We're going to rent guide robots to shops. The robot stands near the entrance, reads the shop's notices and offers aloud, shows them on a screen on its chest, and moves its head and arms while it talks. It also rolls over to visitors. I expect to need about ten a year, and the first ones have to be in shops soon, so I don't want to wait months for tooling. It's a mid-priced machine: rent has to pay it back, but it mustn't look or feel cheap.

It should be child-sized and friendly: under 1.3 m tall, no more than 750 mm wide with its arms down, and under 40 kg so two of us can lift it into a van. The picture needs to be at least 200 mm wide. It should raise an arm forward to level in about 1.5 seconds and turn its head 40 degrees each way. A hand may wear a glove or hold a leaflet, 100 g at most. It should do at least 0.4 m/s and manage 1:12 wheelchair ramps. Our other kit is 12 V, so stick with that, at 55 W on average. I want two hours off the cord. The rest of the day it can talk while plugged in, but it must never drive off with the cord attached.

Children will grab it. An arm has to give way when pushed, and there should be nowhere obvious to trap a finger. It mustn't run over feet or roll off a step. Shop staff will always be around; they need to stop it at once from behind and then push it out of the way. When something fails, we want to get at the circuit boards in the shop without taking the robot apart.

## Design

I start with what the robot has to carry. My estimate is 30 to 35 kg. At 35 kg a 1:12 ramp pulls back with 35 x 9.81 / 12 = 29 N. The arms carry themselves and 0.1 kg. For abuse I take 100 N on a hand, as when somebody hauls the robot along by it.

The picture sets the chest. A 10.4 inch panel is 211 mm wide before a frame covers its edge, which is too close to 200. A 12.1 inch panel shows 242 mm through its opening, and the chest grows to about 420 mm. With the shoulder yokes and round caps outside that, the robot is 676 mm wide.

**Keeping the tyres on the floor**

Two driven wheels and one castor would always touch the floor. Under this skirt, though, a triangle 388 mm wide and 250 long leaves only 95 mm from its middle to the nearest side. I use four castors instead. Even when they swivel inward, they support the body 118 mm ahead of the axle and 128 behind, and the sprung tyres steady it sideways.

With four castors, rigid drive wheels would hang about 6 mm clear at the foot of a ramp and lose both drive and brakes. So each wheel, with its motor and belt, rides on two 10 mm rods and has 8 mm of travel each way. Two springs give 28 N each, and the drive's own weight brings the tyre to about 80 N. At 6 mm of droop some 66 N remains. With a friction of 0.5 the pair grips with 66 N, against the 29 N needed.

The motors are 147 mm long. End to end they need 294 mm, and there are 280. I set them 25 mm to either side of the middle and drive the wheels by 2:1 belts. At 152 rpm the motor turns a 125 mm wheel at 76 rpm, which is 0.50 m/s. The rated 3 N m gives 48 N at each tyre.

**Arms that give way**

Held level, an arm asks about 1.9 N m: some 1.3 kg, 150 mm out. I rate a servo at a fifth of its stall torque. The small servo, with 4.1 N m stall, would give 1.6 N m through a 2:1 belt, which is too little. The large one, with 10.6 N m, gives 4.2. The lift goes only to 45 degrees and asks about 1.4 N m, so a large servo inside the shoulder cap drives it directly with 2.1.

For the elbow I consider a servo at the shoulder with a link down the arm. That would take 82 g off the elbow, worth only 0.14 N m at the shoulder, and add a link and its pivots. The small servo goes into the elbow drum and gives 0.8 N m against about 0.55.

Servo outputs are poor bearings. The shoulder shaft runs in two 6804 bearings 56 mm apart, and each servo's belt pinion has two bearings in its own block. The lift and elbow have bearings on both sides of the servo. The upper arm is two 5 mm 6061 spars with the servos as spacers; the shoulder yoke is 3 mm S355.

With the swing limited to 9 N m, the palm, 401 mm out, presses with 22 N, and a push beyond that and the gears' friction moves the arm. Steel pins take the ends of travel. At the swing, 100 N x 401 / 21.5 mm is 1.9 kN. It acts 4 mm from the flange that holds the 8 mm pin and bends it with 150 MPa, which hardened steel bears.

A lifting arm needs a slot in its cap, and that slot is a finger trap. Shutters on the sleeve cover it, and on the body's side a sliding leaf is drawn out as the arm rises.

**A head that bows**

The neck turns on a hollow shaft, belt-driven by a small servo. A servo on the nod axis would sit over the neck's bore, in the way of the leads, so it stands higher in the head and works a link. The 32 and 20 mm levers give 1.3 N m, against about 0.5 for a 1.3 kg head. The collar is shaped as balls about the nod axis, which keeps 3 mm under the chin at every angle.

**A skin for ten a year**

Injection tools for half a body would never pay back at this volume, and printed halves would need many joints filled. I vacuum-form the body in ABS, 3.4 mm thick after forming. It parts front and rear through the neck and shoulder holes, so the halves close round the shafts. A second formed panel carries the screen's recess. Head, arm covers, hands and shell brackets are sintered in PA12, which needs no tools and allows hollow, undercut forms. Eyes and mouth are printed in resin.

The shell could carry the machine, but then the robot would go limp whenever it was opened. A 6 mm aluminium base plate and four 20 mm posts carry everything instead. Plates and brackets are laser-cut and, where needed, folded. Shafts and housings are turned. All of these suit small lots.

**Power, stopping and leads**

Two hours at 55 W is 110 Wh, and a sealed 12 V, 18 Ah lead battery holds 216. Lithium would be lighter, but these 5.3 kg sit with their centre 157 mm above the floor and help to keep the robot upright. The 13.8 V, 5 A adapter supplies 69 W, so the robot can talk on the cord. Its plug opens a contact in the inlet, and the controller turns the wheels only while it reads that contact as closed. A third pin in the plug could tell it too, but a broken lead there would read as unplugged. Here a broken lead holds the wheels.

A stop button on the back drops the supply to servos and wheels, and the wheel brakes close. A sprung key switch beside it lifts the brakes while staff push. Eight rangers look 18 degrees downward from 40 mm up, so they meet the floor about 120 mm out. Two laser scanners sweep under the hem for feet.

Arm leads run through the 13 mm bores of the shoulder shafts, and head leads through the neck's 17 mm bore, with slack for twisting.

**Building and opening it**

Assembly goes upward from the base: castors, posts, wheel drives, battery, computer deck, then shoulder and neck drives built on their own plates. Screen and board tray follow, then the shells, arms and head. Three screws free the back panel, and both circuit boards lie behind a 200 x 326 mm hatch.

**Against the brief**

- Height: met, 1,140 mm. Width: met, 676 mm.
- Mass: 30 to 35 kg estimated against 40, and just under 40 with the ballast called for below; to be weighed.
- Picture: met, 242 mm.
- Arm to level: the range is met, at 100 degrees. At 90 degrees a second it takes 1 s plus ramps; to be tested.
- Head turn: met, 45 degrees each way.
- 100 g on the hand: met for torque, with some to spare at every arm joint, but missed for grip when the arm is level. A leaflet whose weight lies 100 mm beyond the palm adds only 0.1 N m. The closed mitten wears a glove but can't grip, so a sintered PA12 clip, 1.6 mm thick, is screwed to its palm. A leaflet 0.3 mm thick lifts the clip's free end and is pressed with about 3.4 N. At a friction of 0.3 on both faces that holds 2 N, and 100 g hanging straight down weigh 1 N. With the arm level, the weight turns the leaflet in the clip instead: 100 g at 100 mm do so with 98 N mm, and 2 N spread over 18 mm resist with only 2 x 18 / 4 = 9 N mm. A folded A4 sheet of 5 g stays up, but 100 g need a wider and stiffer clip, still to be worked out. Single sheets are to be tried.
- Speed: met, 0.50 m/s.
- Ramps: met on paper for drive, and for grip and travel with the castors as drawn. Ballast to 40 kg raises the pull only to 40 x 9.81 / 12 = 33 N. Further apart, they need longer wheel travel, still to be worked out; to be tested. Missed for the scanners: they sweep 21 mm above the floor and meet a 1:12 ramp 21 x 12 = 252 mm past its foot. The computer stops for anything within 250 mm of the skirt, so the robot would halt before its castors reach the ramp. Before release the computer must learn to tell a ramp from feet.
- 12 V: met. The 55 W and two hours are to be tested. Computer, screen, fan, receiver and scanners take 31 W, which leaves 24 for motion, sound and the depth cameras still to come.
- Talking on the cord: met on paper, with 69 W in against 55.
- No driving on the cord: to be tested. The inlet's contact provides for it, and a broken lead there holds the wheels too.
- Arms that give way: to be tested. Pushed inward, an arm that isn't held out sideways meets its stop. Hanging or raised, the controller therefore keeps it at least 5 degrees out, and the palm can go 35 mm inward before the stop. Hanging so, the hand reaches 337 mm from the robot's middle, still inside the caps' 338.
- Feet, steps and fingers: to be tested with real floors and small hands.
- Staying upright among pulling children and table tops: missed, for want of the wider base and the depth cameras called for below.
- Stop and push: both provided; the pushing effort is to be tested.
- Boards: met, through the back panel.
- No months of tooling: no piece needs an injection tool; the time for the four ABS skins' formers is to be confirmed.
- Cost: not costed; parts and labour must be priced and set against the rent before release.

Some weak spots remain. The narrow base means that about 30 N at the head may tip the robot over, an estimate still to be tested, so it is only for attended use. Children will pull harder, so the castors and their rangers must move outward, under a larger skirt but within the 750 mm width, until 100 N at the top of the head, 1.06 m up, can't topple it. At 30 kg that takes 100 x 1.06 / 294 = 0.36 m from the middle, more than fits, so ballast in the base must bring the robot to just under 40 kg, where about 0.27 m will do. The exact spread and ballast are to be worked out, as is the longer wheel travel for ramps. Pushed sideways, it leans on its springs before a tyre takes over. The 40 mm castors suit ramps, not raised sills. The scanners miss overhanging table tops. Hitting one could topple the robot, so depth cameras must watch ahead and behind, from the skirt to the head. Their places, their windows in the skin and their share of the 24 W are to be worked out. After a stop the arms sink, and a level one can rest on a hand under its palm with up to 1.9 / 0.401 = 4.7 N; how fast they come down is to be tested. And the battery comes out only with the rear shell off.

The model that follows doesn't yet have the castors' wider spread, the larger skirt, the ballast, the longer wheel travel or the depth cameras. All of them hold up its release. The wider palm clip isn't drawn either, and it holds up release too, unless the buyer agrees to only light leaflets in a raised hand; that is still to be asked.

design.py (build123d, millimetres) builds the pieces and their assembly, and ends with product, the parts list, where each made piece names the folder of its shop programs. Its other words: bodies: what moves as one, the first standing still; joins: how the copies of a body hold; joints: a tree, each at 0 in the pose drawn; stops: copies that meet at the end of a range; loops: pins that close a linkage; couples: gears, screws, belts and cables; followers: pushed along until they touch; rolls: how it runs on the floor; springs: their two ends; cables: drawn only; order: each copy with the way it comes from, and how far; show: about six seconds of the product at work; along: threaded on before the wire is fixed; yearly: how many are made in a year; spec: the ratings, loads, sizes and flows of such a product; drives: what moves each axis; tools: tool points with their payload; tolerances: datums, sizes and fits that matter, by piece. Part 1 of 5:

FILE: design.py
"""A guide robot that reads shop notices aloud, shows them on its chest and gestures as it speaks."""

import functools
import math
from typing import NamedTuple

from build123d import *


# The robot faces -y. Right and left are as a visitor sees them: right is +x.

# ---- Body skin. Rows: height, half width, half depth
BODY_ROWS = [(27, 216, 180), (70, 248, 207), (110, 263, 221), (150, 269, 226), (200, 264, 220), (250, 246, 202), (300, 221, 177),
             (350, 199, 156), (400, 185, 144), (450, 181, 141), (500, 183, 144), (550, 191, 149), (600, 202, 152), (650, 209, 152),
             (711, 211, 148), (760, 209, 137), (790, 199, 123), (806, 177, 108), (818, 140, 87), (827, 85, 55), (832, 26, 18)]
BODY_FULLNESS, BODY_DRAFT, TRIM_MARGIN = 2.5, 0.03, 6
SHELL_WALL = 3.4
PANEL_WALL, BACK_WALL, BOND_GAP, SEAM_GAP, HEM_Z = 2.6, 2.65, 0.2, 0.4, 34
NECK_HOLE, SHOULDER_HOLE = 70, 70
SHIELD_HALF, SHIELD_BEND_Z, SHIELD_TIP_R, SHIELD_TIP_Z = 159, 690, 147, 378
SHELL_SCREW_Y, SKIRT_SCREW_Z, WAIST_SCREW_Z, TOP_SCREW_Z = 14, 240, 380, 818
BACK_SCREW_Z, PAD_D, PAD_GAP = 448, 12, 0.15
STRIP_Z, STRIP_LAP, STRIP_T = (400, 665), 13, 3.2  # lap behind the seam of the shells
RECESS_DRAFT, RECESS_RIM_R, RECESS_CORNER_R, RECESS_LIP = 8, 7, 7, 2
SCREEN_W, SCREEN_H, SCREEN_Z, SCREEN_Y = 246, 184, 652, 105
PORT_W, PORT_H, PORT_Z, PORT_Y = 178, 82, 140, 200  # recess for the rear panel
HATCH_W, HATCH_H, HATCH_Z, HATCH_R = 200, 326, 591, 18  # service opening under the back panel
VENT_W, VENT_LENGTH, VENT_PITCH, VENT_Z, VENT_COUNT = 6, 110, 14, 620, 6
STOP_Z, STOP_HOLE, STOP_CLEAR = 724, 22.5, 44  # stop button
KEY_X, KEY_CLEAR = 52, 36  # key switch that lifts the brakes, seen from behind

# ---- Head, about its centre. Ovoids: half width, half depth, rise, drop, fullness above, fullness below
HEAD_Z, HEAD_WALL = 965, 2.5
HOOD = (145, 120, 99, 101, 2.4, 3.1)
FACE = (137, 113, 92, 108, 2.7, 3.4)
FACE_OUTLINE = [(0, 69), (48, 67), (87, 53), (106, 24), (111, -12), (108, -50), (99, -85), (84, -120)]
HOOD_BEVEL, FACE_GAP = 9, 0.4
HOOD_LIP, HOOD_LIP_ROOT = 3, 7  # the lip round the face thickens toward the front, where it backs the bevel
HOOD_SPLIT_Y, HOOD_SCREW_X, HOOD_SCREW_Z = 56, 101, 66
BULKHEAD_Y, BULKHEAD_T = -36, 6
FACE_SCREWS = [(-42, 42), (42, 42), (-86, -38), (86, -38)]
THROAT_D, THROAT_TOP = 140, -84  # opening round the collar
EYE_X, EYE_Z, EYE_W, EYE_H, EYE_DISH = 57, -12, 26, 32, 4
NOSE_Z, NOSE = -41, (12, 13, 14)
SMILE, SMILE_W, SMILE_BACK_Y = [(0, -80), (24, -79), (44, -74), (64, -59)], 7, -86
MICROPHONE_D, MICROPHONE_T = 9.7, 5
EAR_R, EAR_X, EAR_SEAT_X, EAR_PAD = 53, 137, 134, 4
GRILLE_TURN, GRILLE_HOLE, GRILLE_RINGS = 33, 3, [(0, 1), (8, 6), (17, 13), (26, 20)]  # degrees from its middle, holes
EAR_SCREW_R, EAR_SCREW_ANGLES, SPEAKER_HOLE = 44, (0, 100, -100), 64
SPEAKER_D, SPEAKER_RIM, SPEAKER_REACH = 50, 3, 42  # its rim lies close behind the grille, so far from the ear's centre
ANTENNA_Z, ANTENNA_LENGTH, ANTENNA_FOOT_D, ANTENNA_TIP_D, BALL_D, BALL_Z = 97, 55, 28, 21, 26, 162

# ---- Neck
COLLAR_D, COLLAR_Z, COLLAR_TOP = 128, 835, 876
SHROUD_R, SHROUD_Y, SHROUD_TOP = 68.5, 44, 907  # the collar's ball about the nod axis
CHIN_R, CHIN_HALF, CHIN_Y, CHIN_TOP, CHIN_GAP = 78, 63, -12, 891, 3  # a larger one in front, over which the chin runs at an even gap
NOD_Z, NOD_RANGE, TURN_RANGE, OVERTRAVEL = 885, (-10, 20), (-45, 45), 3
FORK_HALF, FORK_FRONT, COLLAR_SCREW_Y, NOD_STOP_R = 30, 40, 33, 24
HEAD_YOKE_HALF, HEAD_SCREW_X, HEAD_SCREW_Z = 36.75, 16, (42, 112)
CRANK, CRANK_T, NOD_LEVER, LINK_LENGTH = 20, 5, 32, 65

# ---- Arms, about the shoulder's centre
SHOULDER_X, SHOULDER_Z, UPPER_ARM = 268, 711, 180
SWING_RANGE, LIFT_RANGE, ELBOW_RANGE = (-20, 100), (0, 45), (0, 90)
CAP_R, CAP_RIM, CAP_WALL, CAP_MOUTH, ARM_D, ARM_WALL = 69, 53, 2.5, 114, 55, 2.5
YOKE_FRONT, YOKE_BACK, YOKE_R, HORN_LEG, IDLER_LEG = -32.5, 37.5, 29, 16, 51
CAP_SCREW_X, CAP_SCREW_Z, CAP_SEAT, LIFT_STOP_R, STOP_PLATE_T = -25, 19, 5, 38, 10
SPAR_T, SPAR_W, SPAR_PLAY, SLEEVE_TOP, SLEEVE_SCREW_Z, SLEEVE_SEAT = 5, 22, 0.3, -48, -62, 3.5
# The armpit is shut by a shutter on the sleeve and a leaf that it draws out. Angles run from straight down toward the body
SLOT_HALF, HEEL_Z, SHUTTER_R, SHUTTER_T, SHUTTER_END, SHUTTER_PLAY = ARM_D / 2 + 1, -63, 52.5, 2, 53, 0.3
LEAF_R, LEAF_ANGLES, HOOK, TENON, TENON_DEPTH = 57.3, (25, 56.5), 2, 10, 2
LINER_X, LINER_TOP, LINER_WALL, LINER_SEAT, LIP_ANGLE, LINER_SCREWS = (-52.5, -18), -30, 5.5, 3, 31, [(-46, -45), (-46, -54)]
LEAF_LAG = SHUTTER_END - LEAF_ANGLES[0] - 2 * HOOK  # the arm lifts so far before the hooks meet
LEAF_TRAVEL = LIFT_RANGE[1] + OVERTRAVEL - LEAF_LAG
DRUM_R, DRUM_HALF, DRUM_STEP, DRUM_STEP_ANGLE, DRUM_SEAT_Z = 48, 28, 2, 10, 36
CHEEK_R, CHEEK_X, CHEEK_CROWN, CUFF_R, CUFF_HALF = 48, 29, 43, 52, 33
CUFF_FRONT, CUFF_BACK = 35, 50  # degrees; in front it ends at the forearm, so that no edge closes on the upper arm
ELBOW_PIN, ELBOW_PIN_D, ELBOW_PIN_LENGTH = (-6, 39), 6, 65
HUB_HEX, HUB_HEAD, HUB_LIP, BOSS_D, BOSS_FLANGE, BOSS_X = 28, 7, 2, 16, 22, 28.5
FOREARM_TOP, FOREARM_LENGTH, FOREARM_WALL, FOREARM_SCREW_Z = -53, 99, 2, (-65, -110)  # from the elbow
WRIST_Z, SPIGOT_D = -141, 50.6
HAND_ROWS = [(0, -32, 32, 32), (-16, -36, 36, 39), (-40, -31, 37, 44), (-62, -21, 35, 46), (-82, -18, 29, 43),
             (-98, -16, 20, 35), (-110, -14, 11, 23), (-116, -9, 1, 9)]  # below the wrist, palm, back, half depth
THUMB, THUMB_AT, THUMB_BLEND = (22, 30, 37), (-15, 0, -38), 4  # the ball of the thumb: its half sizes, and its centre
HAND_WALL, THUMB_ROOM, THUMB_ROOM_AT = 3, (19, 27, 29), (-15, 0, -42)
PALM_CLIP_AT, PALM_SLOPE, PALM_CLIP_R, PALM_CLIP_REACH, PALM_CLIP_T, PALM_SCREW_X = (-18.2, 0, -89), 1 / 8, 9, 12, 1.6, 4.5  # holds a leaflet

# ---- Frame
BASE_Z, BASE_T, BASE_W, BASE_D, BASE_R = 66, 6, 450, 380, 150
POST, POST_X, POST_Y, POST_TOP, POST_TAP = 20, 130, 62, 776, 18
PLATE_T, BRACKET_T, SHEET_T, STEEL_BEND_R = 4, 3, 2, 6
DECK_Z, DECK_SCREW_Z = 420, 402
SIDE_SCREW_Z, TRAY_SCREW_Z = (606, 745), (445, 590, 680)
POST_BORE, POST_BORE_PITCH, POST_BORE_ROWS = 13, 18, [(108, 6), (298, 3), (463, 7), (626, 3), (700, 2)]  # they lighten the posts: first height, holes
BASE_WINDOW, BASE_END_WINDOW, BASE_END_Y, CASTOR_WINDOW = (140, 150), (96, 48), 142, 38
TOP_BRACKET_SCREW, BRACKET_FOOT, BACK_FOOT = (122, 33), 8, 7
BASE_TOP, DECK_TOP = BASE_Z + BASE_T, POST_TOP + PLATE_T
FRAME_X, FRAME_Y = POST_X + POST / 2, POST_Y + POST / 2
CLEAR = {2: 2.4, 2.5: 2.9, 3: 3.4, 4: 4.5, 5: 5.5, 6: 6.6}  # ISO 273 clearance holes
PITCH = {2: 0.4, 2.5: 0.45, 3: 0.5, 4: 0.7, 5: 0.8, 6: 1}
PILOT = 2.3  # for ST2.9 tapping screws
DOWEL_D, DOWEL_LENGTH, DOWEL_PROUD, DOWEL_PLAY, POST_DOWEL = 4, 10, 3, 0.2, (6, 6)  # they locate and clock the housings and the posts
DECK_PLAY = 0.2  # on each side, between the posts
CLINCH_HOLE, STANDOFF_HOLE, PIVOT_HOLE = {3: 4.2, 4: 5.4, 5: 6.4}, 4.2, 6.2  # for clinch nuts, M3 clinch standoffs and M6 studs

# ---- Running gear: four rigid castors, between which springs press the two drive wheels on the floor
CASTOR_X, CASTOR_Y, CASTOR_D, CASTOR_WIDTH, CASTOR_TRAIL = 114, -130, 40, 28, 12
CASTOR_HOLES, CASTOR_PLATE_T, PACKING_T = 46, 2.5, 8
REAR_CASTOR = (90, 140)
WHEEL_D, WHEEL_WIDTH, TRACK, MOTOR_Y, MOTOR_PILOT, MOTOR_CIRCLE, TENSION = 125, 30, 388, 25, 18, 35, 3
MOTOR_WINDOW, SLIDE_SCREWS = 44.5, [(27, 16), (27, -16), (-2, -33)]  # clear of pulley, belt and wheel
DRIVE_X, WHEEL_TRAVEL = FRAME_X + 4, 8  # each wheel's plate rises and falls so far on two rods
GUIDE, GUIDE_HOLES, GUIDE_TAP = (68, 40, 26), (46, 28), 12  # linear bearing block SC10LUU
ROD_D, ROD_Y, ROD_TAP, BUFFER_D, BUFFER_T = 10, 70, 12, 22, 4
SPRING_D, SPRING_WIRE, SPRING_COILS, SPRING_FREE, SPRING_FITTED = 16, 1.4, 10.5, 68, 45  # two of 28 N and the drive's own weight load a tyre with 80 N
SPRING_CUP_D, SPRING_CUP_FLOOR, SEAT_RISE = 22, 3, 16
ROD_X, GUIDE_Z = DRIVE_X + PLATE_T + GUIDE[2] / 2, BASE_TOP + BUFFER_T + WHEEL_TRAVEL + GUIDE[0] / 2
SPRING_Z = GUIDE_Z + GUIDE[0] / 2 + SPRING_CUP_FLOOR
ROD_TOP = SPRING_Z + SPRING_FITTED
GUARD_Z, GUARD_GAP, GUARD_WALL, GUARD_SCREW = (18, 32), 2.5, 3, (TRACK / 2, 77)  # keeps toes off the tyre

# ---- Electrics
BATTERY, POLE, BATTERY_Y, STRAP_X, STRAP_W = (181, 76, 167), (75, 27), 92, 108, 25
COMPUTER, COMPUTER_HOLES = (160, 96, 46), (176, 60)
VESA = 75  # VESA 75
MONITOR, MONITOR_BOX, WINDOW_T, GASKET_T = (280, 215, 13), (200, 140, 8.4), 2, 3
FOAM_SQUEEZE = 1
STRAP_RISE = BATTERY[2] + GASKET_T - FOAM_SQUEEZE
CLIP_Z, CLIP_REACH, CLIP_R = (280, 350), 22, 8.5
POWER_BOARD, POWER_BOARD_Z, MOTION_BOARD, MOTION_BOARD_Z = (140, 90), 515, (140, 124), 627
BOARD_T, BOARD_INSET, BOARD_CORNER_R, STANDOFF = 1.6, 5, 3, 10
POWER_PLUGS = {"battery": (46, -34), "drives": (40, 37), "screen": (-55, 12), "computer": (-38, 20), "fan": (-26, 20),
               "receiver": (-14, 20), "amplifier": (-2, 20), "stop": (12, 20), "converter": (-26, 6), "release": (-3, 6)}
MOTION_PLUGS = {"supply": (0, -46), "right motor": (-40, -46), "left motor": (40, -46), "right encoder": (-63, -18), "left encoder": (63, -18), "USB": (-70, 30),
                "inlet": (-63, 4), "release": (26, 8),
                **{f"{hand} floor {k + 1}": (x, 12 * k - 1) for hand, x in (("right", 55), ("left", 63)) for k in range(4)},
                **{f"{hand} {port}": (s * x, 55) for hand, s in (("right", -1), ("left", 1)) for port, x in (("swing", 52.6), ("elbow", 38.6), ("lift", 22.8))},
                "turn": (-7, 55), "nod": (7, 55)}
MODULE, MODULE_X, MODULE_Z, MODULE_HOLES, CONVERTER_Z = (50, 80, 22), 104, 520, 92, 530
PLUG_NOTCH_X, PLUG_NOTCH, PLUG_REACH = 53, (50, 25), 42  # the computer's plugs stand through the tray
SENSOR, SENSOR_HOLES, SENSOR_EAR = (29.5, 13, 13.5), 37, 1.5
BAR_SENSOR, GUARD_SENSOR, SENSOR_Z, FLOOR_TILT = (30, -150, 40), (166, -88, 35), 40, 18  # x, y, degrees outward; the rangers look down under the hem
SCANNER, SCANNER_DOME, SCANNER_HOLES, SCANNER_AT = (38.6, 38.6, 20), (35, 13.5), 47, (0, -112, 47)  # it hangs upside down, and sweeps 21 above the floor
BAR_T, BAR_SCREW, LEAD_HOLE, BASE_CLIP_X = 4.5, (42, -106), (104, -80), 86
TRAY_Z, TRAY_SHELF, STOP_PLATE_Y, GROMMET, GROMMET_AT = (430, 700), 44, 130, 36, (96, 635)
FAN, FAN_T, FAN_X, FAN_HOLES, PANEL_SCREW = 60, 15, 48, 50, (50, 176)
SWITCH_AT, MAIN_FUSE_AT, FUSE_AT, INLET_AT = (-2, 158), (-36, 158), (-70, 158), (-58, 121)


class Servo(NamedTuple):
    """A bus servo: x runs from its axis to its tail, and its holes lie in two rows."""
    width: float
    length: float
    depth: float
    nose: float
    horn: float
    horn_circle: float
    horn_screw: float
    face_rows: tuple
    face_span: float


class Belt(NamedTuple):
    pitch: float
    width: float
    centres: float
    cord: float  # from the tooth tips to the pitch line
    back: float


class Pivot(NamedTuple):
    """A shaft in two ball bearings, with its housing."""
    shaft: float
    seat: float
    width: float
    span: float
    collar: float
    groove: float
    barrel: float
    circle: float
    lip: float
    bore: float = 0
    flange: float = 0
    stop_r: float = 0
    travel: tuple = ()

    @property
    def length(self):
        return 2 * self.width + self.span + self.lip


class Ring(NamedTuple):
    """A ball bearing; land is the outside of its inner ring."""
    bore: float
    seat: float
    width: float
    land: float
    flange: float = 0


# ---- Drives
F688, F698, ELBOW_RING, LIFT_RING = Ring(8, 16, 5, 10.4, 1), Ring(8, 19, 6, 11.5, 1.5), Ring(25, 32, 4, 27.4, 1), Ring(30, 37, 4, 32.4, 1)  # the last two are F6705 and F6706
LARGE = Servo(34, 58.5, 44, 13.75, 27, 20, 2.5, (18, 40), 26)
SMALL = Servo(28.5, 46.5, 34, 11.25, 20.5, 15, 2, (18, 30), 16)
HORN_HEIGHT, SERVO_SIDE_ROWS, SERVO_SIDE_SPAN, PIVOT_D, PIVOT_THREAD = 4, (8, 38), 16, 8, 9
HTD5, HTD3 = Belt(5, 15, 73.3, 0.57, 1.7), Belt(3, 9, 59.2, 0.38, 1.2)  # 300-5M-15 and 210-3M-9
SMALL_TEETH, LARGE_TEETH, HUB_LENGTH, PULLEY_GAP = 20, 40, 8, 24.5
PINION_BLOCK, BLOCK_CHANNEL, BLOCK_SCREW_Y = (25, 62, 22), (32, 7), 24  # bears the belt's pull in place of the servo
SHIM = (8.1, 14, 0.5)  # DIN 988, between the block's bearing and the pulley
PINION_SPACER = (F698.bore + 0.2, 11, PINION_BLOCK[2] - BLOCK_CHANNEL[1] - 2 * (F698.width - F698.flange))  # between the block's two inner rings
CUP_DEPTH, CUP_PLAY, CUP_WALL = 3.4, 0.04, 1.5  # hubs and stubs are piloted on the horn's rim
SWING_TRAVEL = (SWING_RANGE[0], 90 - SWING_RANGE[0])  # even about 45, so that the housing, given a quarter turn, serves either arm
SHOULDER = Pivot(20, 32, 7, 49, 23.5, 19, 58, 44, 8, 13, 56, 21.5, SWING_TRAVEL)  # 6804 bearings
NECK = Pivot(25, 37, 7, 26, 28.5, 23.9, 64, 49, 8, 17, 60, 24, TURN_RANGE)  # 6805 bearings
AXLE = Pivot(12, 28, 8, 16, 16, 11.5, 50, 40, 3)  # 6001 bearings
SEAT_PRESS, DOWEL_PRESS, NYLON_PRESS, SLIP = 0.01, 0.03, 0.07, 0.02  # a shaft's bearings are tight on k6 and slide in G7; pulleys slide on
RING_PRESS, RING_PLAY = 0.02, 0.3  # the hubs' bearings are tight in N7, and shut in between their flange and the hub's shoulder
WAIST_WALL, WAIST_ENDS = 4, (16, 10)  # a long housing is turned down between its screws and its stop groove
RELIEF, RELIEF_RAMP = 0.15, 3  # between a shaft's two seats
IDLER_SEAT, ELBOW_SEAT, WIDE_SEAT = F688.seat - SEAT_PRESS, F688.seat - NYLON_PRESS, F698.seat - SEAT_PRESS
END_PLAY, FLANGE_GAP, FLANGE_T, FLANGE_CIRCLE, SPIGOT_LENGTH, FLAT, AXLE_FLAT, LEAD_IN = 0.2, 1, 10, 44, 2.5, 0.7, 1, 0.5
STOP_PIN_D, STOP_PLAY, LONG_PIN, STOP_DEPTH, AXLE_TAP = 8, 0.6, 20, 6.5, 14  # hardened dowels, which bear 100 N on a hand or on the head
LIFT_PIN_D = 8.5  # the head of an ISO 4762 M5 screw, which comes out to free the arm
MOTOR_RISE = math.sqrt(HTD5.centres**2 - MOTOR_Y**2)
YOKE_BASE_X = FRAME_X + PLATE_T + SHOULDER.length + FLANGE_GAP + FLANGE_T
FORK_BASE_Z = DECK_TOP + NECK.length + FLANGE_GAP + FLANGE_T
ELBOW_Z = SHOULDER_Z - UPPER_ARM

X, Y, Z = Vector(1, 0, 0), Vector(0, 1, 0), Vector(0, 0, 1)
CUT, KEEP = Mode.SUBTRACT, Mode.INTERSECT
SIGNS = (1, -1)


# ---------------------------------------------------------------- Features and places

def at(origin, z=Z, x=None):
    """The place whose z axis, and x axis if given, point so."""
    return Plane(origin=tuple(origin), z_dir=z, x_dir=x).location


def polar(radius, angle):
    return radius * math.cos(math.radians(angle)), radius * math.sin(math.radians(angle))


def four_on(circle):
    return [polar(circle / 2, 45 + 90 * k) for k in range(4)]


def corners(x, y):
    return [(sx * x, sy * y) for sx in SIGNS for sy in SIGNS]


def block(x0, x1, y0, y1, z0, z1, mode=Mode.ADD):
    with Locations(((x0 + x1) / 2, (y0 + y1) / 2, (z0 + z1) / 2)):
        Box(abs(x1 - x0), abs(y1 - y0), abs(z1 - z0), mode=mode)


def bosses(d, length, places, mode=Mode.ADD):
    """Cylinders that reach from each place along its -z."""
    with Locations(*places):
        Cylinder(d / 2, length, align=(Align.CENTER, Align.CENTER, Align.MAX), mode=mode)


def holes(d, depth, places):
    bosses(d, depth, places, CUT)


def tapped(thread, depth, places):
    holes(thread, depth, places)
    holes(thread - PITCH[thread], depth + 3 * PITCH[thread], places)


def dowel_holes(places):
    holes(DOWEL_D - DOWEL_PRESS, DOWEL_LENGTH - DOWEL_PROUD + 1, places)


def circles(d, points, mode=CUT):
    with Locations(*points):
        Circle(d / 2, mode=mode)


def turned(profile, mode=Mode.ADD, axis=Axis.Z):
    """Revolves a profile of (radius, z), or of (x, radius) about the x axis."""
    with BuildSketch(Plane.XZ) as section:
        Polygon(*profile, align=None)
    revolve(section.sketch, axis, mode=mode)


def bent(path, thick, radius=None):
    """The section of a sheet along its middle line, bent at right angles; the inside radius is one thickness unless given."""
    points, radius = [Vector(*p) for p in path], radius or thick
    ways = [(b - a).normalized() for a, b in zip(points, points[1:])]
    normals = [Z.cross(way) * thick / 2 for way in ways]
    shifts = [normals[0], *(m + n for m, n in zip(normals, normals[1:])), normals[-1]]
    with BuildSketch() as section:
        Polygon(*(p + s for p, s in zip(points, shifts)), *[p - s for p, s in zip(points, shifts)][::-1], align=None)
        for k in range(1, len(points) - 1):
            inward = shifts[k] * ways[k - 1].cross(ways[k]).Z
            fillet(section.vertices().sort_by_distance(points[k] + inward)[0], radius)
            fillet(section.vertices().sort_by_distance(points[k] - inward)[0], radius + thick)
    return section.sketch


def rounded(points, radius):
    with BuildSketch() as outline:
        Polygon(*points, align=None)
        fillet(outline.vertices(), radius)
    return outline.sketch


def lug(points, radius):
    """An outline that stands on the side between its first two points, with its other corners rounded."""
    with BuildSketch() as outline:
        Polygon(*points, align=None)
        fillet([outline.vertices().sort_by_distance(Vector(*p))[0] for p in points[2:]], radius)
    return outline.sketch


def capsule(start, start_r, end, end_r):
    """Two circles and the tangents between them."""
    a, b = Vector(*start), Vector(*end)
    heading, spread = math.degrees(math.atan2(b.Y - a.Y, b.X - a.X)), math.degrees(math.acos((start_r - end_r) / (b - a).length))
    on = lambda centre, r, turn: centre + Vector(*polar(r, heading + turn))
    with BuildSketch() as outline:
        with BuildLine():
            ThreePointArc(on(a, start_r, spread), on(a, start_r, 180), on(a, start_r, -spread))
            Line(on(a, start_r, -spread), on(b, end_r, -spread))
            ThreePointArc(on(b, end_r, -spread), on(b, end_r, 0), on(b, end_r, spread))
            Line(on(b, end_r, spread), on(a, start_r, spread))
        make_face()
    return outline.sketch


def sector(radius, start, end):
    with BuildSketch() as outline:
        with BuildLine():
            ThreePointArc(polar(radius, start), polar(radius, (start + end) / 2), polar(radius, end))
            Polyline(polar(radius, end), (0, 0), polar(radius, start))
        make_face()
    return outline.sketch


def stop_angles(start, end):
    """The ends and the middle of a stop's slot; its play gives the last degree of overtravel."""
    return start - OVERTRAVEL + 1, (start + end) / 2, end + OVERTRAVEL - 1


def stop_slot(radius, start, end, pin=STOP_PIN_D):
    """The slot in which a stop pin runs between two angles."""
    arc = Edge.make_three_point_arc(*(polar(radius, a) for a in stop_angles(start, end)))
    with BuildSketch() as slot:
        SlotArc(Wire([arc]), pin + STOP_PLAY)
    return slot.sketch


def ellipsoid(half_sizes, place):
    return place * Solid.make_sphere(1).transform_geometry(Matrix([[half_sizes[0], 0, 0, 0], [0, half_sizes[1], 0, 0], [0, 0, half_sizes[2], 0]]))


def full_round(turn, power):
    """A point of the unit superellipse."""
    c, s = math.cos(turn), math.sin(turn)
    r = (abs(c) ** power + abs(s) ** power) ** (-1 / power)
    return r * c, r * s


def solve(rising, low, high, goal):
    for _ in range(30):
        middle = (low + high) / 2
        low, high = (middle, high) if rising(middle) < goal else (low, middle)
    return middle


# ---------------------------------------------------------------- Body shells; the rear ones are drawn facing forward

BODY_CURVE = Edge.make_spline(BODY_ROWS)


@functools.cache
def body_row(t):
    return tuple(BODY_CURVE @ min(max(t, 0), 1))


def skin_point(t, turn):
    """t runs from hem to neck, turn from the right side over the front to the left."""
    z, wide, deep = body_row(t)
    across, out = full_round(turn, BODY_FULLNESS)
    y = (deep + TRIM_MARGIN) * out
    return Vector(across * (wide - BODY_DRAFT * y), TRIM_MARGIN - y, z - BODY_DRAFT * y * (z / BODY_ROWS[-1][0]) ** 12)


def skin_normal(t, turn):
    up = skin_point(t + 0.001, turn) - skin_point(t - 0.001, turn)
    return up.cross(skin_point(t, turn + 0.005) - skin_point(t, turn - 0.005)).normalized()


def skin_spot(z, y=None):
    """The place on the skin at that height, on the right side at y or else in the middle; its z axis points out."""
    t = solve(lambda t: body_row(t)[0], 0, 1, z)
    turn = math.pi / 2 if y is None else solve(lambda a: -skin_point(t, a).Y, 0, math.pi / 2, -y)
    return at(skin_point(t, turn), skin_normal(t, turn))


def skin_section(t, out):
    turns, points = [math.pi * k / 16 for k in range(17)], []
    for turn in turns:
        normal = skin_normal(t, turn)
        level = Vector(normal.X, normal.Y)
        point = skin_point(t, turn) + out * {0: level / level.length**2, 1: Z}.get(t, normal)
        points.append(Vector(point.X, TRIM_MARGIN, point.Z) if turn in (turns[0], turns[-1]) else point)
    return Wire([Edge.make_spline(points, parameters=turns), Edge.make_line(points[-1], points[0])])


@functools.cache
def skin(out):
    """Half of the body, grown by out."""
    return Solid.make_loft([skin_section(k / 40, out) for k in range(41)])


@functools.cache
def recessed_skin(out, wall, width, height, z, y):
    """Half of the body with a drafted recess; with wall, the hollow behind a sheet of that thickness."""
    lean = math.radians(RECESS_DRAFT)
    grow = wall * (1 / math.cos(lean) - math.tan(lean))
    with BuildPart() as part:
        add(skin(out - wall))
        with BuildSketch(Plane.XZ.offset(y - wall)):
            with Locations((0, z)):
                RectangleRounded(width + 2 * grow, height + 2 * grow, RECESS_CORNER_R + grow)
        extrude(amount=70, taper=-RECESS_DRAFT, mode=CUT)
        on_rim = lambda edge: all(v.Y < -y - 2 and abs(v.X) < width and abs(v.Z - z) < height for v in edge.vertices())
        fillet(part.edges().filter_by(on_rim), RECESS_RIM_R - wall)
    return part.part


def chest_skin(wall):
    return recessed_skin(BOND_GAP + PANEL_WALL, wall, SCREEN_W, SCREEN_H, SCREEN_Z, SCREEN_Y)


def rear_skin(wall):
    return recessed_skin(0, wall, PORT_W, PORT_H, PORT_Z, PORT_Y)


def window(width, height, z, radius):
    with BuildSketch() as outline:
        with Locations((0, z)):
            RectangleRounded(width, height, radius)
    return outline.sketch


def screen_opening():
    return window(SCREEN_W - 2 * RECESS_LIP, SCREEN_H - 2 * RECESS_LIP, SCREEN_Z, RECESS_CORNER_R - RECESS_LIP + 0.5)


def port_window():
    """Takes the whole floor out of the rear recess."""
    return window(PORT_W + 2, PORT_H + 2, PORT_Z, RECESS_CORNER_R + 1)


def chest_window():
    """Clears the chest panel's recess."""
    return window(SCREEN_W + 24, SCREEN_H + 30, SCREEN_Z, 18)


def hatch_window():
    return window(HATCH_W, HATCH_H, HATCH_Z, HATCH_R)


def shield():
    top, centre_z = BODY_ROWS[-1][0] + 20, SHIELD_TIP_Z + SHIELD_TIP_R
    x, z = polar(SHIELD_TIP_R, -2 * math.degrees(math.atan2(SHIELD_HALF - SHIELD_TIP_R, SHIELD_BEND_Z - centre_z)))
    with BuildSketch() as outline:
        with BuildLine():
            Polyline((SHIELD_HALF, SHIELD_BEND_Z), (SHIELD_HALF, top), (-SHIELD_HALF, top), (-SHIELD_HALF, SHIELD_BEND_Z))
            flank = TangentArc((SHIELD_HALF, SHIELD_BEND_Z), (x, centre_z + z), tangent=(0, -1))
            tip = TangentArc((0, SHIELD_TIP_Z), (x, centre_z + z), tangent=(1, 0))
            mirror([flank, tip], Plane.YZ)
        make_face()
    return outline.sketch


def through_front(outline, mode=CUT):
    extrude(Plane.XZ.offset(SEAM_GAP) * outline, 300, dir=-Y, mode=mode)


def mirrored(places):
    """The places, and their likes on the left for pieces that are symmetric about their own xz plane."""
    flip = lambda v: Vector(-v.X, v.Y, v.Z)
    return [*places, *(at(flip(p.origin), flip(p.z_dir), flip(p.x_dir)) for p in map(Plane, places))]


SKIRT_SPOT, WAIST_SPOT, TOP_SPOT = (skin_spot(z, -SHELL_SCREW_Y) for z in (SKIRT_SCREW_Z, WAIST_SCREW_Z, TOP_SCREW_Z))
BACK_SPOT = skin_spot(BACK_SCREW_Z)
NECK_TOP = at((0, 0, COLLAR_Z + 5))


def shell(outside, inside, windows):
    with BuildPart() as part:
        add(outside)
        block(-300, 300, -300, -SEAM_GAP, HEM_Z, 900, KEEP)
        holes(NECK_HOLE, 40, [NECK_TOP])
        holes(SHOULDER_HOLE, 40, mirrored([at((SHOULDER_X - 40, 0, SHOULDER_Z), X)]))
        add(inside, mode=CUT)
        for outline in windows:
            through_front(outline)
        holes(CLEAR[5], 10, [spot * Pos(0, 0, 3) for spot in mirrored([SKIRT_SPOT, WAIST_SPOT, TOP_SPOT])])
    return part.part


def make_front_shell():
    return shell(skin(0), skin(-SHELL_WALL), [chest_window()])


def make_rear_shell():
    return shell(rear_skin(0), rear_skin(SHELL_WALL), [hatch_window(), port_window()])


def panel(outside, inside, windows, screws):
    with BuildPart() as part:
        add(outside)
        through_front(shield(), KEEP)
        holes(NECK_HOLE, 40, [NECK_TOP])
        add(inside, mode=CUT)
        through_front(windows)
        holes(CLEAR[5], 10, [spot * Pos(0, 0, 6) for spot in screws])
    return part.part


def make_chest_panel():
    return panel(chest_skin(0), chest_skin(PANEL_WALL), screen_opening(), mirrored([TOP_SPOT]))


def back_openings():
    with BuildSketch() as outline:
        with Locations((0, VENT_Z)), GridLocations(0, VENT_PITCH, 1, VENT_COUNT):
            SlotCenterToCenter(VENT_LENGTH, VENT_W)
        circles(STOP_CLEAR, [(0, STOP_Z)], Mode.ADD)
        circles(KEY_CLEAR, [(KEY_X, STOP_Z)], Mode.ADD)
    return outline.sketch


def make_back_panel():
    return panel(skin(BOND_GAP + BACK_WALL), skin(BOND_GAP), back_openings(), [*mirrored([TOP_SPOT]), BACK_SPOT])


def make_seam_strip():
    """Bonded inside the front shell, it laps the rear shell and keeps the two flush."""
    sections = []
    for k in range(11):
        z = STRIP_Z[0] + (STRIP_Z[1] - STRIP_Z[0]) * k / 10
        edge, middle = (spot.position.X - (SHELL_WALL + BOND_GAP) / spot.z_axis.direction.X for spot in (skin_spot(z, -STRIP_LAP), skin_spot(z, 0)))
        outline = [(edge, -STRIP_LAP), (middle, 0), (edge, STRIP_LAP), (edge - STRIP_T, STRIP_LAP), (edge - STRIP_T, -STRIP_LAP)]
        sections.append(Face(Wire.make_polygon([(x, y, z) for x, y in outline])))
    with BuildPart() as part:
        loft(sections)
    return part.part


def bracket_pads(spot):
    """The faces of a bracket on which the front and the rear shell lie."""
    pad = Plane(spot * Pos(0, 0, -SHELL_WALL - PAD_GAP))
    flip = lambda v: Vector(v.X, -v.Y, v.Z)
    return [pad.location, at(flip(pad.origin), flip(pad.z_dir))]


def side_bracket(spot, z):
    """A bridge from two posts to the seam of the shells."""
    nose, foot, height = spot.position.X - SHELL_WALL - 6, FRAME_X + BRACKET_FOOT, 20
    half = [(FRAME_X, FRAME_Y), (foot, FRAME_Y), (foot, FRAME_Y - POST), (nose, SHELL_SCREW_Y + 9)]
    with BuildPart() as part:
        with BuildSketch(Plane.XY.offset(z)):
            Polygon(*[(x, -y) for x, y in half], *half[::-1], align=None)
            add(rounded([(foot - 2, -40), (nose - 14, -18), (nose - 14, 18), (foot - 2, 40)], 2), mode=CUT)
        extrude(amount=height / 2, both=True)
        bosses(PAD_D, 14, bracket_pads(spot))
        holes(5, 11, bracket_pads(spot))
        holes(CLEAR[5], BRACKET_FOOT, [at((foot, s * POST_Y, z), X) for s in SIGNS])
    return part.part


def make_skirt_bracket():
    return side_bracket(SKIRT_SPOT, SKIRT_SCREW_Z)


def make_waist_bracket():
    return side_bracket(WAIST_SPOT, WAIST_SCREW_Z)


def make_top_bracket():
    x, y = TOP_BRACKET_SCREW
    with BuildPart() as part:
        with BuildSketch(Plane.XY.offset(DECK_TOP)):
            with Locations((x + 4, 0)):
                RectangleRounded(28, 2 * y + 16, 6)
        extrude(amount=BRACKET_FOOT)
        block(x + 4, x + 24, -SHELL_SCREW_Y - 9, SHELL_SCREW_Y + 9, DECK_TOP + 2, TOP_SCREW_Z - 12)
        bosses(PAD_D, 14, bracket_pads(TOP_SPOT))
        holes(5, 11, bracket_pads(TOP_SPOT))
        holes(CLEAR[4], BRACKET_FOOT, [at((x, s * y, DECK_TOP + BRACKET_FOOT)) for s in SIGNS])
    return part.part


BACK_PAD = BACK_SPOT * Pos(0, 0, BOND_GAP - PAD_GAP)
BACK_FOOT_SCREWS = [at((s * 16, -FRAME_Y - BRACKET_T - BACK_FOOT, BACK_SCREW_Z), -Y) for s in SIGNS]


def make_back_bracket():
    with BuildPart() as part:
        with BuildSketch(Plane.XZ.offset(FRAME_Y + BRACKET_T)):
            with Locations((0, BACK_SCREW_Z)):
                SlotCenterToCenter(32, 18)
        extrude(amount=BACK_FOOT)
        bosses(PAD_D + 2, -BACK_PAD.position.Y - FRAME_Y - 6, [BACK_PAD])
        holes(5, 11, [BACK_PAD])
        holes(CLEAR[4], BACK_FOOT, BACK_FOOT_SCREWS)
    return part.part


# ---------------------------------------------------------------- Head

def ovoid_row(shape, x, less):
    """Half depth, rise and drop of an ovoid at x."""
    wide, deep, rise, drop, above, below = shape
    left = lambda power: (1 - (abs(x) / (wide - less)) ** power) ** (1 / power)
    return (deep - less) * left((above + below) / 2), (rise - less) * left(above), (drop - less) * left(below)


@functools.cache
def ovoid(shape, less=0.0):
    """Lofted from ear to ear, and smaller all round by less."""
    sections = []
    for k in range(-10, 11):
        x = (shape[0] - less) * full_round(math.radians(90 - 7.6 * k), 2.7)[0]
        deep, rise, drop = ovoid_row(shape, x, less)
        points = []
        for step in range(24):
            across, up = full_round(math.pi * step / 12, shape[4] if step < 12 else shape[5])
            points.append((x, deep * across, up * (rise if step < 12 else drop)))
        sections.append(Wire([Edge.make_spline(points, periodic=True, parameters=list(range(25)))]))
    return Solid.make_loft(sections)


def face_y(x, z):
    deep, rise, drop = ovoid_row(FACE, x, 0)
    power = FACE[4] if z > 0 else FACE[5]
    return -deep * (1 - (abs(z) / (rise if z > 0 else drop)) ** power) ** (1 / power)


def face_spot(x, z):
    normal = Vector(face_y(x + 0.5, z) - face_y(x - 0.5, z), -1, face_y(x, z + 0.5) - face_y(x, z - 0.5))
    return at((x, face_y(x, z), z), normal, Z.cross(normal))


def face_outline(grow, y):
    half = [(x * (1 + grow / 111), z + grow * (z + 50) / 119) for x, z in FACE_OUTLINE]
    with BuildSketch(Plane.XZ.offset(-y)) as outline:
        with BuildLine():
            edge = Spline(*[(-x, z) for x, z in half[:0:-1]], *half)
            Line(edge @ 0, edge @ 1)
        make_face()
    return outline.sketch


def smile_outline(width, y):
    with BuildSketch(Plane.XZ.offset(-y)) as outline:
        with BuildLine():
            middle = Edge.make_spline([*[(-x, z) for x, z in SMILE[:0:-1]], *SMILE])
            upper, lower = (Spline(*(middle @ (k / 10) + Z.cross(middle % (k / 10)) * s * width / 2 for k in range(11))) for s in SIGNS)
            Line(upper @ 0, lower @ 0)
            Line(upper @ 1, lower @ 1)
        make_face()
    return outline.sketch


def chin_ball(grow, centre):
    """The front half of a ball about the nod axis, with flat sides."""
    with BuildPart() as part:
        with Locations((0, 0, centre)):
            Sphere(CHIN_R + grow, rotation=(0, 90, 0))
            Box(2 * (CHIN_HALF + grow), 2 * CHIN_R, 3 * CHIN_R, align=(Align.CENTER, Align.MAX, Align.CENTER), mode=KEEP)
    return part.part


def cut_throat():
    with BuildPart() as throat:
        add(chin_ball(CHIN_GAP, NOD_Z - HEAD_Z))
        block(-100, 100, -100, 100, THROAT_TOP, -130, KEEP)
        bosses(THROAT_D, 46, [at((0, 0, THROAT_TOP))])
    add(throat.part, mode=CUT)


EYES = [face_spot(s * EYE_X, EYE_Z) * Pos(0, 0, -EYE_DISH - 2) for s in SIGNS]
EARS = mirrored([at((EAR_SEAT_X, 0, 0), X, Y)])
EAR_SCREWS = [polar(EAR_SCREW_R, angle) for angle in EAR_SCREW_ANGLES]
GRILLE = Pos(0, 0, EAR_X - EAR_SEAT_X) * Rot(0, GRILLE_TURN - 90, 0)
SPEAKER_SEAT = GRILLE * Pos(0, 0, SPEAKER_REACH - SPEAKER_RIM)
HOOD_SCREWS = [at((x, HOOD_SPLIT_Y, z), Y) for x, z in corners(HOOD_SCREW_X, HOOD_SCREW_Z)]
YOKE_SEATS = [at((s * HEAD_SCREW_X, BULKHEAD_Y + BULKHEAD_T, NOD_Z - HEAD_Z + z), Y) for s in SIGNS for z in HEAD_SCREW_Z]
FACE_SEATS = [at((x, BULKHEAD_Y, z), Y) for x, z in FACE_SCREWS]
ANTENNA_SEAT = at((0, 0, ANTENNA_Z))
MICROPHONE_SEAT = at((SMILE[2][0], SMILE_BACK_Y + 1, SMILE[2][1]), Y)  # to one side, clear of the collar


def make_hood():
    with BuildPart() as room:
        add(ovoid(HOOD, HEAD_WALL))
        loft([face_outline(HOOD_LIP, -62), face_outline(HOOD_LIP_ROOT, -102)], ruled=True, mode=CUT)
        with BuildSketch(Plane.XZ.offset(-BULKHEAD_Y)):
            with Locations((0, 0)):
                Rectangle(300, 104)
            with Locations((-72, 2), (72, 2)):
                RectangleRounded(72, 56, 12, mode=CUT)
            RectangleRounded(44, 46, 10, mode=CUT)
        extrude(amount=-BULKHEAD_T, mode=CUT)
        holes(11, 13, YOKE_SEATS)
        holes(2 * EAR_R + 7, 20, [ear * Pos(0, 0, 20 - EAR_PAD) for ear in EARS])
        holes(ANTENNA_FOOT_D + 6, 15, [ANTENNA_SEAT * Pos(0, 0, 10)])
        with BuildSketch(Plane.XZ.offset(-HOOD_SPLIT_Y)):
            for x, z in corners(HOOD_SCREW_X, HOOD_SCREW_Z):
                add(capsule((x, z), 6, (1.2 * x, 1.3 * z), 9))
        extrude(amount=14, mode=CUT)
    with BuildPart() as part:
        add(ovoid(HOOD))
        block(-160, 160, -140, HOOD_SPLIT_Y, -120, 120, KEEP)
        extrude(face_outline(0, BULKHEAD_Y - 1), 100, dir=-Y, mode=CUT)
        loft([face_outline(0.2, -82), face_outline(HOOD_BEVEL, -102), face_outline(HOOD_BEVEL, -130)], ruled=True, mode=CUT)
        holes(2 * EAR_R + 0.6, 20, [ear * Pos(0, 0, 20) for ear in EARS])
        holes(ANTENNA_FOOT_D + 0.6, 10, [ANTENNA_SEAT * Pos(0, 0, 10)])
        add(room.part, mode=CUT)
        cut_throat()
        holes(SPEAKER_HOLE, EAR_PAD, EARS)
        holes(CLEAR[3], EAR_PAD, [ear * Pos(*p) for ear in EARS for p in EAR_SCREWS])
        holes(CLEAR[3], BULKHEAD_T, [seat * Pos(0, 0, BULKHEAD_T) for seat in FACE_SEATS])
        holes(5, 10, YOKE_SEATS)
        holes(4, 9, HOOD_SCREWS)
        holes(CLEAR[4], 5, [ANTENNA_SEAT])
    return part.part


def make_rear_hood():
    with BuildPart() as room:
        add(ovoid(HOOD, HEAD_WALL))
        with BuildSketch(Plane.XZ.offset(-HOOD_SPLIT_Y + 1)):
            for x, z in corners(HOOD_SCREW_X, HOOD_SCREW_Z):
                add(capsule((x, z), 6, (1.2 * x, 1.3 * z), 9))
        extrude(amount=-40, mode=CUT)
    with BuildPart() as part:
        add(ovoid(HOOD))
        block(-160, 160, HOOD_SPLIT_Y, 140, -120, 120, KEEP)
        add(room.part, mode=CUT)
        cut_throat()
        holes(4, 5, [screw * Pos(0, 0, 5) for screw in HOOD_SCREWS])
        holes(7, 50, [screw * Pos(0, 0, 54) for screw in HOOD_SCREWS])
    return part.part


def make_face_plate():
    with BuildPart() as room:  # pads and bosses
        add(ovoid(FACE, HEAD_WALL))
        with BuildSketch(*[eye * Pos(0, 0, -2) for eye in EYES]):
            Ellipse(23, 35)
        extrude(amount=14, mode=CUT)
        holes(9, 90, FACE_SEATS)
    with BuildPart() as part:
        add(ovoid(FACE))
        extrude(face_outline(-FACE_GAP, BULKHEAD_Y + 2), 100, dir=-Y, mode=KEEP)
        add(ellipsoid(NOSE, Pos(0, face_y(0, NOSE_Z) + 1.5, NOSE_Z) * Rot(0, 0, 90) * Rot(90, 0, 0) * Rot(0, 90, 0)))
        fillet(part.edges(Select.NEW), 8)
        add([ellipsoid((30, 48, 15), eye * Pos(0, 0, 17)) for eye in EYES], mode=CUT)
        add(room.part, mode=CUT)
        block(-160, 160, BULKHEAD_Y - 1 - FACE_GAP, 0, -120, -50, CUT)
        with BuildSketch(Plane.XZ.offset(60)):
            Rectangle(300, 200)
            circles(11, FACE_SCREWS)
            with Locations((0, -100)):
                Rectangle(300, 100, mode=CUT)
        extrude(amount=-40, mode=CUT)
        cut_throat()
        with BuildSketch(*EYES):
            Ellipse(EYE_W / 2 + 0.1, EYE_H / 2 + 0.1)
        extrude(amount=10, mode=CUT)
        extrude(smile_outline(SMILE_W + 0.2, SMILE_BACK_Y + 6), 40, dir=-Y, mode=CUT)
        holes(PILOT, 12, FACE_SEATS)
    return part.part


def make_eye():
    with BuildPart() as part:
        with BuildSketch():
            Ellipse(EYE_W / 2, EYE_H / 2)
        extrude(amount=8)
        with Locations((0, 0, 6 - 45)):
            Sphere(45, rotation=(90, 0, 0), mode=KEEP)
    return part.part


def make_smile():
    """Fills the mouth's slot, and holds the microphone."""
    with BuildPart() as part:
        extrude(smile_outline(SMILE_W, SMILE_BACK_Y), 30, dir=-Y)
        add(ovoid(FACE, 0.6), mode=KEEP)
        bosses(MICROPHONE_D + 3.3, MICROPHONE_T + 2, [MICROPHONE_SEAT * Pos(0, 0, MICROPHONE_T)])
        holes(MICROPHONE_D + 0.2, MICROPHONE_T, [MICROPHONE_SEAT * Pos(0, 0, MICROPHONE_T)])
        holes(2, 20, [MICROPHONE_SEAT])
    return part.part


def make_ear():
    r, depth = SPEAKER_D / 2, lambda radius: math.sqrt((EAR_R - HEAD_WALL / 2) ** 2 - radius**2)
    with BuildPart() as seat:  # for the loudspeaker's rim
        turned([(r - 1.2, SPEAKER_REACH), (r + 0.1, SPEAKER_REACH), (r + 0.1, SPEAKER_REACH - SPEAKER_RIM), (r + 2.5, SPEAKER_REACH - SPEAKER_RIM),
                (r + 2.5, depth(r + 2.5)), (r - 1.2, depth(r - 1.2))])
    with BuildPart() as part:
        with Locations(GRILLE.position):
            Sphere(EAR_R)
            Sphere(EAR_R - HEAD_WALL, mode=CUT)
        split(bisect_by=Plane.XY)
        add(GRILLE * seat.part)
        with BuildSketch():
            with Locations(*[Rot(0, 0, angle) * Pos(EAR_SCREW_R + 1.5, 0) for angle in EAR_SCREW_ANGLES]):
                SlotOverall(11.5, 8.5)
        extrude(amount=13)
        holes(PILOT, 11, [at((*p, 0), -Z) for p in EAR_SCREWS])
        holes(GRILLE_HOLE, 4, [GRILLE * Rot(0, 0, 360 * k / count) * Rot(0, angle, 0) * Pos(0, 0, EAR_R + 0.5) for angle, count in GRILLE_RINGS for k in range(count)])
    return part.part


def make_antenna():
    with BuildPart() as part:
        turned([(0, 0), (ANTENNA_FOOT_D / 2, 0), (ANTENNA_TIP_D / 2, ANTENNA_LENGTH + 1), (4, ANTENNA_LENGTH + 1), (4, ANTENNA_LENGTH + 10),
                (3.5, ANTENNA_LENGTH + 10.5), (0, ANTENNA_LENGTH + 10.5)])
        holes(5, 12, [at((0, 0, 0), -Z)])
    return part.part


def make_antenna_ball():
    seat = ANTENNA_Z + ANTENNA_LENGTH + 1 - BALL_Z
    with BuildPart() as part:
        Sphere(BALL_D / 2)
        split(bisect_by=Plane.XY.offset(seat))
        holes(8.2, 10, [at((0, 0, seat), -Z)])
    return part.part


def collar_form(less):
    """A cylinder that runs into two balls about the nod axis."""
    centre = NOD_Z - FORK_BASE_Z - BRACKET_T
    with BuildPart() as part:
        with Locations((0, 0, centre)):
            Sphere(SHROUD_R - less)
        bosses(COLLAR_D - 2 * less, SHROUD_R, [at((0, 0, centre))])
        add(chin_ball(-less, centre))
    return part.part


def make_collar():
    """Turns with the neck; its origin lies on the fork's base. The balls keep the gaps under the chin and behind the head even as it nods."""
    low, top, chin, shroud = (z - FORK_BASE_Z - BRACKET_T for z in (COLLAR_Z, COLLAR_TOP, CHIN_TOP, SHROUD_TOP))
    with BuildPart() as room:
        add(collar_form(HEAD_WALL))
        block(-80, 80, -80, 80, 0, 3, CUT)
    with BuildPart() as part:
        add(collar_form(0))
        add(room.part, mode=CUT)
        with BuildSketch(Plane.YZ):
            Polygon((-80, low), (80, low), (80, shroud), (SHROUD_Y, shroud), (SHROUD_Y, top), (CHIN_Y, top), (CHIN_Y, chin), (-80, chin), align=None)
        extrude(amount=80, both=True, mode=KEEP)
        with BuildSketch():
            RectangleRounded(2 * FORK_HALF + 4, 52, 4)
            with Locations((FORK_HALF - 2, 14)):
                RectangleRounded(12, 56, 3)
            circles(CLEAR[3], [(0, s * COLLAR_SCREW_Y) for s in SIGNS], Mode.ADD)
        extrude(amount=3, mode=CUT)
    return part.part


# ---------------------------------------------------------------- Arm covers, drawn for the arm at +x

def band(inner, outer, start, end, half, mode=Mode.ADD):
    """Part of a tube about the lift's axis, between two angles from straight down toward the body."""
    with BuildSketch(Plane.XZ) as outline:
        add(sector(outer, -90 - end, -90 - start))
        Circle(inner, mode=CUT)
    extrude(outline.sketch, half, both=True, mode=mode)


LINER_HALF = SLOT_HALF + LINER_WALL
LINER_SEATS = [at((x, LINER_HALF + LINER_SEAT, z), Y) for x, z in LINER_SCREWS]

def shoulder_cap():
    with BuildPart() as part:
        with BuildSketch(Plane.XZ) as section:
            with Locations((-CAP_RIM, 0)):
                Rectangle(CAP_RIM + 1, CAP_R, align=Align.MIN)
            with Locations((1, 0)):
                add(sector(CAP_R, 0, 90))
            fillet(section.vertices().sort_by_distance(Plane.XY.from_local_coords((-CAP_RIM, CAP_R)))[0], 2)
        revolve(axis=Axis.X)
        with BuildPart(mode=CUT):
            with BuildSketch(Plane.XZ):
                with Locations((-CAP_RIM, 0)):
                    Rectangle(CAP_WALL, CAP_MOUTH / 2, align=Align.MIN)
                with Locations((CAP_WALL - CAP_RIM, 0)):
                    Rectangle(CAP_RIM - CAP_WALL + 1, CAP_R - CAP_WALL, align=Align.MIN)
                with Locations((1, 0)):
                    add(sector(CAP_R - CAP_WALL, 0, 90))
            revolve(axis=Axis.X)
            holes(11, 45, [at((CAP_SCREW_X, y, s * CAP_SCREW_Z), (0, -y, 0)) for y in (YOKE_FRONT - 2 * SPAR_PLAY, YOKE_BACK) for s in SIGNS])
            for y, reach, s in ((YOKE_FRONT + 1, HORN_LEG, 1), (YOKE_BACK - 1, 30, 1), (YOKE_BACK - 1, 30, -1)):  # webs that bear on the yoke's edges
                block(-CAP_RIM, reach, y - 2, y + 2, s * (YOKE_R + 0.3), s * CAP_R, CUT)
            block(LINER_X[1], 24, -LINER_HALF, LINER_HALF, 2 - SHUTTER_R, -CAP_R, CUT)  # cheeks beside the shutter, and a pad for the liner
            block(-CAP_RIM, LINER_SCREWS[0][0] + 6, LINER_HALF, CAP_R, LINER_SCREWS[0][1] + 6, -CAP_R, CUT)
        block(-CAP_RIM, LINER_X[1] + SHUTTER_PLAY, -LINER_HALF - SHUTTER_PLAY, LINER_HALF, LINER_TOP, -CAP_R, CUT)
        holes(CLEAR[3], LINER_SEAT, LINER_SEATS)
        holes(6.5, 30, [seat * Pos(0, 0, 30) for seat in LINER_SEATS])
        holes(CLEAR[3], CAP_SEAT, [at((CAP_SCREW_X, YOKE_BACK, s * CAP_SCREW_Z), -Y) for s in SIGNS])
        holes(7, 45, [at((CAP_SCREW_X, YOKE_BACK + CAP_SEAT, s * CAP_SCREW_Z), -Y) for s in SIGNS])
        lifted = Plane((0, 0, 0), z_dir=Rot(0, -LIFT_RANGE[1] - OVERTRAVEL, 0).z_axis.direction * -1, x_dir=Y)
        with BuildSketch(lifted.offset(45)):  # the arm's slot
            SlotCenterToCenter(1, 2 * SLOT_HALF, rotation=90)
        extrude(amount=30, mode=CUT)
        with BuildSketch(Plane.XZ):
            Polygon((-CAP_RIM, -35), (-CAP_RIM, -80), polar(110, LIFT_RANGE[1] + OVERTRAVEL - 90), polar(55, LIFT_RANGE[1] + OVERTRAVEL - 90), align=None)
        extrude(amount=SLOT_HALF, both=True, mode=CUT)
    return part.part


def make_right_cap():
    return shoulder_cap()


def make_left_cap():
    with BuildPart() as part:
        add(shoulder_cap())
        mirror(about=Plane.YZ, mode=Mode.REPLACE)
    return part.part


def make_cap_liner():
    """Closes the body's end of the cap's slot, and guides the leaf in two grooves. Its lip slopes away from the sleeve, and sheds a finger."""
    (inner, outer), room = LINER_X, LEAF_R + SHUTTER_T + SHUTTER_PLAY
    with BuildPart() as part:
        block(inner, outer, -LINER_HALF, LINER_HALF, LINER_TOP, -CAP_R)
        bosses(2 * CAP_R, CAP_R, [at((0, 0, 0), X)], KEEP)
        with BuildSketch(Plane.XZ):
            Circle(room)
            Polygon((0, 0), polar(room + 1, -90 - LIP_ANGLE), (inner, HEEL_Z + 1), (inner, -CAP_R), (0, -CAP_R), align=None)
        extrude(amount=SLOT_HALF, both=True, mode=CUT)
        holes(2 * (SHUTTER_R - 2), 2 * LINER_HALF, [at((0, LINER_HALF, 0), Y)])
        band(LEAF_R - SHUTTER_PLAY, room, LEAF_ANGLES[1] - TENON - LEAF_TRAVEL, 70, SLOT_HALF + TENON_DEPTH + SHUTTER_PLAY, CUT)
        holes(PILOT, 11, [at((x, s * LINER_HALF, z), Y * s) for x, z in LINER_SCREWS for s in SIGNS])
    return part.part


def make_armpit_leaf():
    """The sleeve's shutter draws it out by its hook, and the sleeve pushes it home."""
    (start, end), half = LEAF_ANGLES, SLOT_HALF - SHUTTER_PLAY
    with BuildPart() as part:
        band(LEAF_R, LEAF_R + SHUTTER_T, start, end, half)
        band(LEAF_R, LEAF_R + SHUTTER_T, end - TENON, end, SLOT_HALF + TENON_DEPTH)
        band(SHUTTER_R + SHUTTER_T + SHUTTER_PLAY, LEAF_R, start, start + HOOK, half)
    return part.part


SPAR_HALF = LARGE.width / 2 + SPAR_T
